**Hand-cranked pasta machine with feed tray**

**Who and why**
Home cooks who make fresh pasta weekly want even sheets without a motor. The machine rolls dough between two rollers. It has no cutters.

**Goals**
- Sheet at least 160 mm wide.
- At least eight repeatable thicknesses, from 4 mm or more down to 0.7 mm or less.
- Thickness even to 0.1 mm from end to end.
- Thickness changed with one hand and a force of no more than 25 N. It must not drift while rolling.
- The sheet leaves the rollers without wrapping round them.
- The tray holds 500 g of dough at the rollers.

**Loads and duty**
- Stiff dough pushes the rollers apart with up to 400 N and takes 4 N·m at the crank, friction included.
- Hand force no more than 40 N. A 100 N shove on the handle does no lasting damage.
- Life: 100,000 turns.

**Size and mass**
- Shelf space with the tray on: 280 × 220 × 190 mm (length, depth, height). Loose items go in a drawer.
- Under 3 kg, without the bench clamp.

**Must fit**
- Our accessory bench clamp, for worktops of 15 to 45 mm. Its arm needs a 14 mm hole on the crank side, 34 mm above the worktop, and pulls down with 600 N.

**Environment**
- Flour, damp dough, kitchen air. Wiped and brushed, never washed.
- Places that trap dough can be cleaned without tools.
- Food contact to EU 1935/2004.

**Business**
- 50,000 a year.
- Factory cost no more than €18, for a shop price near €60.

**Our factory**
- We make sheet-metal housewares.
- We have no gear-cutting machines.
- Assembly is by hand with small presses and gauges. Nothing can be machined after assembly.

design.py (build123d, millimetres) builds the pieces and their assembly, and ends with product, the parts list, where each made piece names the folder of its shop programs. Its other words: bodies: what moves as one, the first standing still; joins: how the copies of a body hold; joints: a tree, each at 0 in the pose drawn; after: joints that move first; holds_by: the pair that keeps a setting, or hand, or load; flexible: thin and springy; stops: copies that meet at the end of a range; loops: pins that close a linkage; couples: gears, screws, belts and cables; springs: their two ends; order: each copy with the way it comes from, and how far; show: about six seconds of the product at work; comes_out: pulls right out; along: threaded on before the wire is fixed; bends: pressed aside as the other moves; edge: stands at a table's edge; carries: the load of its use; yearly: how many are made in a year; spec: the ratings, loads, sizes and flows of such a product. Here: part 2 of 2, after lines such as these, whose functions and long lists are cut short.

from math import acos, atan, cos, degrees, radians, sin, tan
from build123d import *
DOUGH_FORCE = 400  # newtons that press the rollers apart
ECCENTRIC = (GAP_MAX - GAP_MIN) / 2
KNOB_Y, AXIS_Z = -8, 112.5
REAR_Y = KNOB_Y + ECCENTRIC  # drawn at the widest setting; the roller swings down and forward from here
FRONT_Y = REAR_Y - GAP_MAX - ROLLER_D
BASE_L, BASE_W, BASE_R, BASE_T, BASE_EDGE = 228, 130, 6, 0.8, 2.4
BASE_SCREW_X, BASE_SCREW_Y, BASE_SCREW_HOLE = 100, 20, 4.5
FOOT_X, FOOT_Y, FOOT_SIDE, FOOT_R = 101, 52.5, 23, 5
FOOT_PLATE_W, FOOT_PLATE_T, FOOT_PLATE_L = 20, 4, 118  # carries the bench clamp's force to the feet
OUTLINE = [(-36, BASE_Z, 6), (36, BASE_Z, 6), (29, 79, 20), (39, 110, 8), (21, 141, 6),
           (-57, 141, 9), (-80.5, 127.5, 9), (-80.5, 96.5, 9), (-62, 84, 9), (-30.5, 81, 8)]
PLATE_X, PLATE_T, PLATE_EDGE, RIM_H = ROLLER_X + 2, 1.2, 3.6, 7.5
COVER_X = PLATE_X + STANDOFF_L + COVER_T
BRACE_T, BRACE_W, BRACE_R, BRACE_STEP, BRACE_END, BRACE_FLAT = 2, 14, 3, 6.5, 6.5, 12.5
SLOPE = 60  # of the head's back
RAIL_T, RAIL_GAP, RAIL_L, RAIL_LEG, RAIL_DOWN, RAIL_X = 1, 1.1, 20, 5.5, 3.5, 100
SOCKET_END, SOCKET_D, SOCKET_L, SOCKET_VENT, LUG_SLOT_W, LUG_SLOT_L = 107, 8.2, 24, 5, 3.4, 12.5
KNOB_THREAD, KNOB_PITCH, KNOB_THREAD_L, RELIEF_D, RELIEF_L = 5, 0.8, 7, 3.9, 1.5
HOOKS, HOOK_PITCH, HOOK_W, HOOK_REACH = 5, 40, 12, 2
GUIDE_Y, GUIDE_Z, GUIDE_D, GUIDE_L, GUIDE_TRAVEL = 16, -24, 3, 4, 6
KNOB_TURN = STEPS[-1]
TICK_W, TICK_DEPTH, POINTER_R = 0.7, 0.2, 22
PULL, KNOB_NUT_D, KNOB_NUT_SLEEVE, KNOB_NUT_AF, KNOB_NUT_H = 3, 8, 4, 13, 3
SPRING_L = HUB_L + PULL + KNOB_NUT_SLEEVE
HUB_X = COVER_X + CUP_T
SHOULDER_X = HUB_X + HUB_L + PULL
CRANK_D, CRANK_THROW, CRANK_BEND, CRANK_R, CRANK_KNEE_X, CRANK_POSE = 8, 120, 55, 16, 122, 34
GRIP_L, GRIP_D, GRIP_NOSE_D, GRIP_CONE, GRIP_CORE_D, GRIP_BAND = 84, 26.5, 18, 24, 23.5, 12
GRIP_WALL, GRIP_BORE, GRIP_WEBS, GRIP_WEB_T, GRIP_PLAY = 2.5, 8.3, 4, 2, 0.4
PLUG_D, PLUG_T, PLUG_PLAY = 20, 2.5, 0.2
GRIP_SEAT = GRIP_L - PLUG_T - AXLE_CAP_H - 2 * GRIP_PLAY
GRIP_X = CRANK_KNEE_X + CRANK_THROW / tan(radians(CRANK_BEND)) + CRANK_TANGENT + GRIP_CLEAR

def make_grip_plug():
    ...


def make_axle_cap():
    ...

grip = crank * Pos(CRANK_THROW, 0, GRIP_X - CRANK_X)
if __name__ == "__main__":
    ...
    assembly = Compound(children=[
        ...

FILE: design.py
        grip * Pos(0, 0, GRIP_SEAT + GRIP_PLAY) * make_axle_cap(),  # Axle cap-1
        grip * Pos(0, 0, GRIP_L - PLUG_T) * make_grip_plug(),  # Grip plug-1
    ])


def made(name, material, finish, **more):
    return {name: {"folder": name.lower().replace("-", "_").replace(" ", "_"), "material": material, "finish": finish, **more}}


STEEL, TURNING_STEEL, HEADING_STEEL, ACETAL = "steel DC01", "free-cutting steel 11SMnPb30", "cold-heading steel C10C", "acetal (POM)"

TUBE_STEEL, TRAY_STEEL, STRONG_STEEL, RUBBER = "mild steel S235", "stainless steel 430", "structural steel S355", "rubber EPDM"
SHAFT_STEEL, ROLLER_ALLOY = "steel C45", "aluminium 6063-T6"
ALONG, BACK = [1, 0, 0], [-1, 0, 0]
rails_way = [0, -cos(radians(SLOPE)), sin(radians(SLOPE))]


def put(*copies, way, travel):
    return {"put": list(copies), "from": way, "travel": travel}


def copies(name, *numbers):
    return [f"{name}-{n}" for n in numbers]


product = {
    "name": "Hand-cranked dough roller, 180 mm, with feed tray",
    "yearly": 50000,
    "pieces": {
        **made("Base", STEEL, "chrome"),
        **made("Foot plate", STRONG_STEEL, "zinc steel", threads=[{"male": False, "d": 3, "pitch": 0.5, "from": [FOOT_X - BASE_SCREW_X, y, 0], "to": [FOOT_X - BASE_SCREW_X, y, FOOT_PLATE_T]} for y in (-FOOT_Y, FOOT_Y)]),
        **made("Foot", RUBBER, "black rubber"),
        **made("Knob-side plate", STRONG_STEEL, "chrome"),
        **made("Crank-side plate", STRONG_STEEL, "chrome"),
        **made("Knob-side cover", STEEL, "chrome"),
        **made("Crank-side cover", STEEL, "chrome"),
        **made("Front guard", STEEL, "chrome"),
        **made("Rear guard", STEEL, "chrome"),
        **made("Tray rail", STEEL, "chrome"),
        **made("Tray", TRAY_STEEL, "brushed stainless steel"),
        **made("Tie rod", HEADING_STEEL, "zinc steel"),
        **made("Spacer tube", TUBE_STEEL, "zinc steel"),
        **made("Brace spacer", TUBE_STEEL, "zinc steel"),
        **made("Brace", STRONG_STEEL, "zinc steel", threads=[{"male": False, "d": 2, "pitch": 0.4, "from": [POINTER_R, KNOB_Y, BRACE_STEP], "to": [POINTER_R, KNOB_Y, BRACE_STEP + BRACE_T]}]),
        **made("Stop pin", HEADING_STEEL, "zinc steel", set=True),
        **made("Roller", ROLLER_ALLOY, "aluminium"),
        **made("Gear journal", TURNING_STEEL, "nickel"),
        **made("Socket journal", TURNING_STEEL, "nickel"),
        **made("Liner carrier", TURNING_STEEL, "nickel"),
        **made("Gear", "sintered steel", "steel"),
        **made("Eccentric shaft", SHAFT_STEEL, "nickel", threads=[{"male": True, "d": KNOB_THREAD, "pitch": KNOB_PITCH, "from": [0, 0, SHOULDER_X + RELIEF_L], "to": [0, 0, SHOULDER_X + KNOB_THREAD_L]}]),
        **made("Plate bush", ACETAL, "white plastic"),
        **made("Crank-side link", ACETAL, "white plastic"),
        **made("Knob-side link", ACETAL, "white plastic"),
        **made("Front bar", TRAY_STEEL, "stainless steel"),
        **made("Rear bar", TRAY_STEEL, "stainless steel"),
        **made("Front scraper", ACETAL, "white plastic", folder="scraper", flexible=True),
        **made("Rear scraper", ACETAL, "white plastic", folder="scraper", flexible=True),
        **made("Knob cup", STEEL, "chrome"),
        **made("Knob hub", HEADING_STEEL, "chrome"),
        **made("Knob cap", STEEL, "chrome"),
        **made("Knob spring", "stainless steel 304", "stainless steel"),
        **made("Knob nut", HEADING_STEEL, "zinc steel", threads=[{"male": False, "d": KNOB_THREAD, "pitch": KNOB_PITCH, "from": [0, 0, 0], "to": [0, 0, KNOB_NUT_SLEEVE + KNOB_NUT_H]}]),
        **made("Crank", STRONG_STEEL, "chrome"),  # bright drawn rod (S355J2+C), not hardened: the push-on cap must bite it
        **made("Grip", "ABS", "black plastic"),
        **made("Grip plug", "ABS", "black plastic"),
        "Base screw": {"bought": "ISO7045 M4x10"},
        "Foot screw": {"bought": "ISO7045 M3x6"},
        "Foot washer": {"bought": "large or penny washer ISO7093 M3.5, 11 x 0.8, zinc steel", "material": "mild steel", "finish": "zinc steel", "grams": 0.5},
        "Cover screw": {"bought": "ISO7045 M3x6"},
        "Pointer screw": {"bought": "ISO7045 M2x3", "finish": "chrome"},
        "Rod nut": {"bought": "ISO4032 M6"},
        "Clinch nut": {"bought": "CLINCH M4"},
        "Standoff": {"bought": "STANDOFF M3x16"},
        "Lug pin": {"bought": "slotted spring pin ISO 8752 3 x 12, heavy duty, 6.32 kN", "material": "spring steel", "finish": "oiled spring steel", "grams": 0.4, "flexible": True},
        "Index pin": {"bought": "grooved pin 2 x 5, round head, steel, ISO 8746", "material": "mild steel", "finish": "zinc steel", "grams": 0.2},
        "Circlip": {"bought": "shaft circlip DIN 471 16 x 1, groove 15.2 x 1.1", "material": "spring steel", "finish": "blackened steel", "grams": 0.8, "flexible": True},
        "Journal liner": {"bought": "wrapped composite bush 12 x 14 x 10", "material": "mild steel strip with sintered bronze and PTFE lining", "finish": "tin-plated steel", "grams": 3},
        "Axle cap": {"bought": "push-on axle cap 8 mm, domed, steel", "material": "spring steel", "finish": "chrome", "grams": 1.5},
    },
    "bodies": {
        "frame": ["Base-1"],
        "front roller": ["Roller-1", "Gear journal-1", "Socket journal-1", "Gear-1", "Gear-3", "Circlip-1"],
        "rear roller": ["Roller-2", "Gear journal-2", "Liner carrier-1", "Journal liner-1", "Journal liner-2", "Gear-2", "Gear-4", "Circlip-2"],
        "eccentric": ["Eccentric shaft-1", "Knob nut-1", "Knob spring-1"],
        "rear scraper": ["Rear scraper-1", "Rear bar-1", "Knob-side link-1", "Crank-side link-1"],
        "knob": ["Knob cup-1", "Knob hub-1", "Knob cap-1"],
        "crank": ["Crank-1", "Lug pin-1", "Axle cap-1"],
        "grip": ["Grip-1", "Grip plug-1"],
        "tray": ["Tray-1"],
    },
    "joins": [
        # Nuts and standoff clinch themselves: the sheet flows into a groove in their shanks
        *[[f"Clinch nut-{n}", "Knob-side plate-1" if n < 3 else "Crank-side plate-1", "press"] for n in (1, 2, 3, 4)],
        ["Standoff-1", "Crank-side plate-1", "press"],
        ["Tray rail-1", "Knob-side plate-1", "weld"], ["Tray rail-2", "Crank-side plate-1", "weld"],
        ["Gear journal-1", "Roller-1", "press"], ["Socket journal-1", "Roller-1", "press"],
        ["Gear journal-2", "Roller-2", "press"], ["Liner carrier-1", "Roller-2", "press"],
        # Liners and spring pin are sold oversize and drawn as fitted
        ["Journal liner-1", "Gear journal-2", "press"], ["Journal liner-2", "Liner carrier-1", "press"], ["Lug pin-1", "Crank-1", "press"],
        ["Index pin-1", "Brace-1", "press"], ["Circlip-1", "Gear journal-1", "snap"], ["Circlip-2", "Gear journal-2", "snap"],
        ["Stop pin-1", "Brace-1", "stake"], ["Knob hub-1", "Knob cup-1", "weld"], ["Knob cap-1", "Knob cup-1", "press"],
        ["Front scraper-1", "Front bar-1", "snap"], ["Rear scraper-1", "Rear bar-1", "snap"],
        ["Axle cap-1", "Crank-1", "press"],  # the teeth of its spring washer bite the rod and hold 900 N; cap and washer are drawn as one
        ["Grip plug-1", "Grip-1", "weld"],
    ],

    "joints": [
        {"name": "drive", "type": "hinge", "on": "frame", "moves": "front roller", "at": [0, FRONT_Y, AXIS_Z], "axis": BACK, "holds_by": "hand"},
        {"name": "plug", "type": "slide", "on": "front roller", "moves": "crank", "at": [SOCKET_END, FRONT_Y, AXIS_Z], "axis": ALONG, "range": [0, SOCKET_L - 2], "comes_out": True},
        {"name": "grip", "type": "hinge", "on": "crank", "moves": "grip", "at": [GRIP_X, FRONT_Y - CRANK_THROW * sin(radians(CRANK_POSE)), AXIS_Z + CRANK_THROW * cos(radians(CRANK_POSE))], "axis": ALONG},
        {"name": "gap", "type": "hinge", "on": "frame", "moves": "eccentric", "at": [0, KNOB_Y, AXIS_Z], "axis": BACK, "range": [0, KNOB_TURN], "after": {"pull": PULL}, "holds_by": ["Knob cup-1", "Index pin-1"]},
        {"name": "pull", "type": "slide", "on": "eccentric", "moves": "knob", "at": [-COVER_X, KNOB_Y, AXIS_Z], "axis": BACK, "range": [0, PULL]},
        {"name": "scraper", "type": "hinge", "on": "eccentric", "moves": "rear scraper", "at": [0, REAR_Y, AXIS_Z], "axis": ALONG},
        # The rear roller runs on the eccentric shaft; its turn is counted from the links, which stay upright
        {"name": "rear roller", "type": "hinge", "on": "rear scraper", "moves": "rear roller", "at": [0, REAR_Y, AXIS_Z], "axis": ALONG},
        {"name": "tray", "type": "slide", "on": "frame", "moves": "tray", "at": [0, *OUTLINE[4][:2]], "axis": rails_way, "range": [0, 2 * RAIL_L], "comes_out": True},
    ],
    "loops": [{"between": ["frame", "rear scraper"], "type": "slot", "at": [PLATE_X, REAR_Y - GUIDE_Y, AXIS_Z + GUIDE_Z], "axis": ALONG, "along": [0, 1, 0]}],
    "couples": [{"follows": "rear roller", "drive": "drive", "ratio": 1, "between": ["Gear-2", "Gear-1"]}],  # Gear-4 and Gear-3 take turns with them
    "stops": [
        {"joint": "pull", "at": 0, "between": ["Knob cup-1", "Knob-side cover-1"]},
        {"joint": "pull", "at": PULL, "between": ["Knob hub-1", "Knob nut-1"]},
        *[{"joint": "gap", "at": end, "between": ["Knob cup-1", "Stop pin-1"]} for end in (0, KNOB_TURN)],
    ],
    "bends": [["Front scraper-1", "Roller-1"], ["Rear scraper-1", "Roller-2"]],
    "springs": [{"copy": "Knob spring-1", "from": ["knob", [-HUB_X, KNOB_Y, AXIS_Z]], "to": ["eccentric", [-HUB_X - SPRING_L, KNOB_Y, AXIS_Z]]}],
    "order": [
        {"group": "front roller", "steps": [
            {"put": ["Roller-1"]}, put("Gear journal-1", way=BACK, travel=20), put("Socket journal-1", way=ALONG, travel=20),
            put("Plate bush-1", way=BACK, travel=20), put("Plate bush-2", way=ALONG, travel=20)]},
        {"group": "lined journal", "steps": [{"put": ["Gear journal-2"]}, put("Journal liner-1", way=ALONG, travel=15)]},
        {"group": "lined carrier", "steps": [{"put": ["Liner carrier-1"]}, put("Journal liner-2", way=BACK, travel=15)]},
        {"group": "rear roller", "steps": [
            {"put": ["Roller-2"]}, put("@lined journal", way=BACK, travel=20), put("@lined carrier", way=ALONG, travel=20), put("Eccentric shaft-1", way=ALONG, travel=230),
            put("Knob-side link-1", way=BACK, travel=45), put("Rear bar-1", way=ALONG, travel=190), put("Crank-side link-1", way=ALONG, travel=20)]},
        {"group": "crank side", "steps": [
            {"put": ["Crank-side plate-1"]}, put("Tray rail-2", way=[0, sin(radians(SLOPE)), cos(radians(SLOPE))], travel=10),
            put(*copies("Clinch nut", 3, 4), way=[0, 0, 1], travel=5), put("Standoff-1", way=BACK, travel=20)]},
        {"group": "brace", "steps": [{"put": ["Brace-1"]}, put("Index pin-1", way=ALONG, travel=10), put("Stop pin-1", way=BACK, travel=10)]},
        {"group": "knob", "steps": [{"put": ["Knob cup-1"]}, put("Knob hub-1", way=BACK, travel=25)]},
        *[{"group": f"feet {n}", "steps": [
            {"put": [f"Foot plate-{n}"]}, *[put(*copies(name, 2 * n - 1, 2 * n), way=[0, 0, -1], travel=12) for name in ("Foot", "Foot washer", "Foot screw")]]} for n in (1, 2)],
        {"group": "crank", "steps": [
            {"put": ["Crank-1"]}, put("Lug pin-1", way=[0, -sin(radians(CRANK_POSE)), cos(radians(CRANK_POSE))], travel=12),
            put("Grip-1", way=ALONG, travel=80), put("Axle cap-1", way=ALONG, travel=15), put("Grip plug-1", way=ALONG, travel=15)]},
        {"put": ["Knob-side plate-1"]},
        put("Tray rail-1", way=[0, sin(radians(SLOPE)), cos(radians(SLOPE))], travel=10),
        put(*copies("Clinch nut", 1, 2), way=[0, 0, 1], travel=5),
        put("@front roller", way=ALONG, travel=30),
        put("@rear roller", way=ALONG, travel=230),
        *[put(f"Gear-{n}", way=BACK, travel=40) for n in (1, 2, 3, 4)],  # greased
        put(*copies("Circlip", 1, 2), way=BACK, travel=40),
        put(*copies("Tie rod", 1, 2), way=BACK, travel=210),
        put(*copies("Brace spacer", 1, 2), way=BACK, travel=20),
        put("@brace", way=BACK, travel=30),
        put(*copies("Rod nut", 1, 2), way=BACK, travel=15),  # tightened once the base is on, with a gauge in each end of the gap
        put("Front bar-1", "Front guard-1", "Rear guard-1", *copies("Spacer tube", 1, 2), way=ALONG, travel=200),
        put("@crank side", way=ALONG, travel=30),  # it finds the socket, the rods, the link's pin, the pivot, the bush and the tabs in turn
        put(*copies("Rod nut", 3, 4), way=ALONG, travel=15),
        put("Base-1", way=[0, 0, -1], travel=10),
        put("@feet 1", "@feet 2", way=[0, 0, -1], travel=15),
        put(*copies("Base screw", 1, 2, 3, 4), way=[0, 0, -1], travel=20),
        put("Crank-side cover-1", way=ALONG, travel=25), put("Cover screw-1", way=ALONG, travel=10),
        put("Knob-side cover-1", way=BACK, travel=35), put("Pointer screw-1", way=BACK, travel=10),
        put("@knob", way=BACK, travel=25), put("Knob spring-1", way=BACK, travel=25),
        put("Knob nut-1", way=BACK, travel=25), put("Knob cap-1", way=BACK, travel=10),
        *[{"put": [copy], "path": [[0, way * (HOOK_REACH + 0.5), 0], [0, 0, -25]]} for copy, way in (("Front scraper-1", 1), ("Rear scraper-1", -1))],
        put("@crank", way=ALONG, travel=30),
        put("Tray-1", way=rails_way, travel=25),
    ],
    "show": [
        {"move": {"drive": 360}, "seconds": 2, "steady": True},
        {"move": {"pull": PULL}, "seconds": 0.4},
        {"move": {"gap": KNOB_TURN}, "seconds": 1.2},
        {"move": {"pull": 0}, "seconds": 0.4},
        {"move": {"drive": 720}, "seconds": 2, "steady": True},
    ],
    "spec": {
        "grams": 2300,  # without the bench clamp
        "work": [{"drive": "drive", "by": "hand", "out": "rear roller", "travel": 360, "newtons": 2000}],
        "loads": [{"joint": "drive", "newton_metres": 4}, {"joint": "gap", "newton_metres": DOUGH_FORCE * ECCENTRIC / 1000}],
    },
    "carries": [{"on": ["Tray-1"], "newtons": 5}],
    "edge": [1, 0, BASE_L / 2 + 4],  # the crank swings past the worktop's edge; in use the bench clamp or a hand holds the base down
}
